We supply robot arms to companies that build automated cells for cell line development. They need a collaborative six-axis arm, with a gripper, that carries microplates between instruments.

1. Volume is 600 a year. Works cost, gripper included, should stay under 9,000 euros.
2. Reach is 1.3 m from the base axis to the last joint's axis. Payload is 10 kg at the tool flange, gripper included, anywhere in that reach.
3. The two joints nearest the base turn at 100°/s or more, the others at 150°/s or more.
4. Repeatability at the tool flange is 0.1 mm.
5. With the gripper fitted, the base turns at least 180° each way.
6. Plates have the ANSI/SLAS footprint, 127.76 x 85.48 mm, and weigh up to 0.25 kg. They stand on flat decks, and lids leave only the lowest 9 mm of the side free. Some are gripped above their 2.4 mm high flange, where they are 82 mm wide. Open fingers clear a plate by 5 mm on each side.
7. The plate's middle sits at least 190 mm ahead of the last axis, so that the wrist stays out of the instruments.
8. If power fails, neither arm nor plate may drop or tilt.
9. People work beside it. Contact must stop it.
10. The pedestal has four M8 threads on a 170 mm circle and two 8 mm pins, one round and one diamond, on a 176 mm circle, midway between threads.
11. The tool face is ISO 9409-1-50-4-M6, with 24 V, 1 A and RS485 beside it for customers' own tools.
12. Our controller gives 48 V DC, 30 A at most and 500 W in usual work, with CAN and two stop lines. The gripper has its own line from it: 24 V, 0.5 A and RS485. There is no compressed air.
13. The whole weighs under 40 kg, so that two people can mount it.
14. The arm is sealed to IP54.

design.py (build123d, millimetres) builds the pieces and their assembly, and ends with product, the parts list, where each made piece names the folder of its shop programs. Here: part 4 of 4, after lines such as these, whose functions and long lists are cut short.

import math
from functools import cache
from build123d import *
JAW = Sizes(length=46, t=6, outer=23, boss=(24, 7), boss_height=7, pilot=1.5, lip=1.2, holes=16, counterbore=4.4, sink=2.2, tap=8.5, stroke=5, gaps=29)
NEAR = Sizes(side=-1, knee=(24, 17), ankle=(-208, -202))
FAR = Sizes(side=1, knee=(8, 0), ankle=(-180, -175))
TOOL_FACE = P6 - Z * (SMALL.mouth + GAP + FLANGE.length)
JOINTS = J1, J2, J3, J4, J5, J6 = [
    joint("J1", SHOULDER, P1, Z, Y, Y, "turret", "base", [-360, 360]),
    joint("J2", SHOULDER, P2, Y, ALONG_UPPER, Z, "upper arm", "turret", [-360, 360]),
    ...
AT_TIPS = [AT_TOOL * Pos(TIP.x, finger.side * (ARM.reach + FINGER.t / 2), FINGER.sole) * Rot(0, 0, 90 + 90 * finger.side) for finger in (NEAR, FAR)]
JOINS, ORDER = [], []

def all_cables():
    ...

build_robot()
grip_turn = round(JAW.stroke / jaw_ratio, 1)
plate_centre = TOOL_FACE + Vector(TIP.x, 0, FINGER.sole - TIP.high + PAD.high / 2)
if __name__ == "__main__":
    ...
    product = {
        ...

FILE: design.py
        "drives": [
            *[{"joint": j.name, "by": [j.stator, j.rotor], "rated": j.drive.rated, "peak": j.drive.peak, "speed": j.drive.speed, "brake": True} for j in JOINTS],
            {"joint": "grip", "by": ["Gripper motor-1", "Gripper motor shaft-1"], "rated": 0.2, "peak": 0.4, "speed": 500, "brake": True}],
        # The arm's 10 kg at the flange include the gripper's 1 kg.
        "tools": [{"on": "Tool flange-1", "at": list(TOOL_FACE), "payload_kg": 9}, {"on": "Finger tip-1", "at": list(plate_centre), "payload_kg": 0.3}],
        # Rails: 48 V, a safety extra-low voltage, from the controller through the base connector to all six drive boards and the tool board. The controller gives 1440 W at most,
        #   and times each path so that the joints together stay under it; any one of them has its peak at full speed, which is 21 A at the shoulder.
        #   Base to elbow: 30 A fuse in the controller, XT60 plugs of 30 A, 4 mm2. Elbow to tool: 15 A fuse on the elbow's board, two Micro-Fit contacts of 7.5 A a pole;
        #   wrist and tool take 12 A at their ratings, and 17 A for the second of a common peak. The tool board has a fuse of 1.5 A.
        #   The braking resistor, in the controller too, stays on the arm's side of the contactor. Each drive board makes its own 12 V, 5 V and 3.3 V.
        # Stop: two 48 V lines run with the CAN pair to every drive board, and the emergency stop opens both. Each line itself holds a switch in the brake's lead, and a delayed one
        #   in the gate drivers' supply. Either line empties the brake's coil into a clamp within 40 ms, and takes the torque off after 0.17 to 0.27 s, whatever the firmware does;
        #   until then the drive stops and holds the joint. The contactor opens after 0.5 s.
        # J1 to J6: motor on the board's three-phase bridge (three leads), its thermistor (two leads), 48 V brake on the three low-side switches (two leads),
        #   motor and output encoder on its two 5 V inputs (one cable each).
        # Tool socket: 24 V, 1 A and RS485 from the tool board.
        # Gripper: 24 V, 0.5 A and RS485 from the controller by the outside cable; motor, brake and encoder on the gripper board.
        "cables": all_cables(),
        "order": ORDER,
        "show": [
            {"move": {"grip": grip_turn, "J2": -14, "J3": 12, "J4": -2}, "seconds": 1},
            {"move": {"grip": -28}, "seconds": 0.4},
            {"move": {"J2": -6, "J3": 30, "J4": 24}, "seconds": 0.8},
            {"move": {"J1": 110, "J2": -30, "J3": 45, "J4": 15, "J6": -50}, "seconds": 1.5},
            {"move": {"grip": grip_turn}, "seconds": 0.4},
            {"move": {"J1": 50, "J2": -12, "J3": 70, "J4": 30, "J5": 60, "J6": 40}, "seconds": 1.1},
            {"move": {"J1": 0, "J2": 0, "J3": 0, "J4": 0, "J5": 0, "J6": 0, "grip": 0}, "seconds": 1.2}],
        "stands": False,
        "mounted": ["Base-1"],
        # IP54 is the arm's; the slots of the gripper's jaws are open
        "spec": {"grams": 34500, "volts": 48, "watts": 500, "ip": 54, "mates": [["Tool flange-1", "PCD 50"], ["Base-1", "PCD 170"]],
                 "work": [{"drive": "grip", "by": "motor", "out": "near jaw", "travel": 2 * JAW.stroke, "newtons": 20, "rated": 200}],
                 "loads": [{"on": "Tool flange-1", "newtons": 90, "way": [0, 0, -1], "at": list(TOOL_FACE)},
                           *[{"on": f"Finger tip-{k + 1}", "newtons": 44, "way": [0, finger.side, 0], "at": list(at.position)} for k, (finger, at) in enumerate(zip((NEAR, FAR), AT_TIPS))]]},
    }
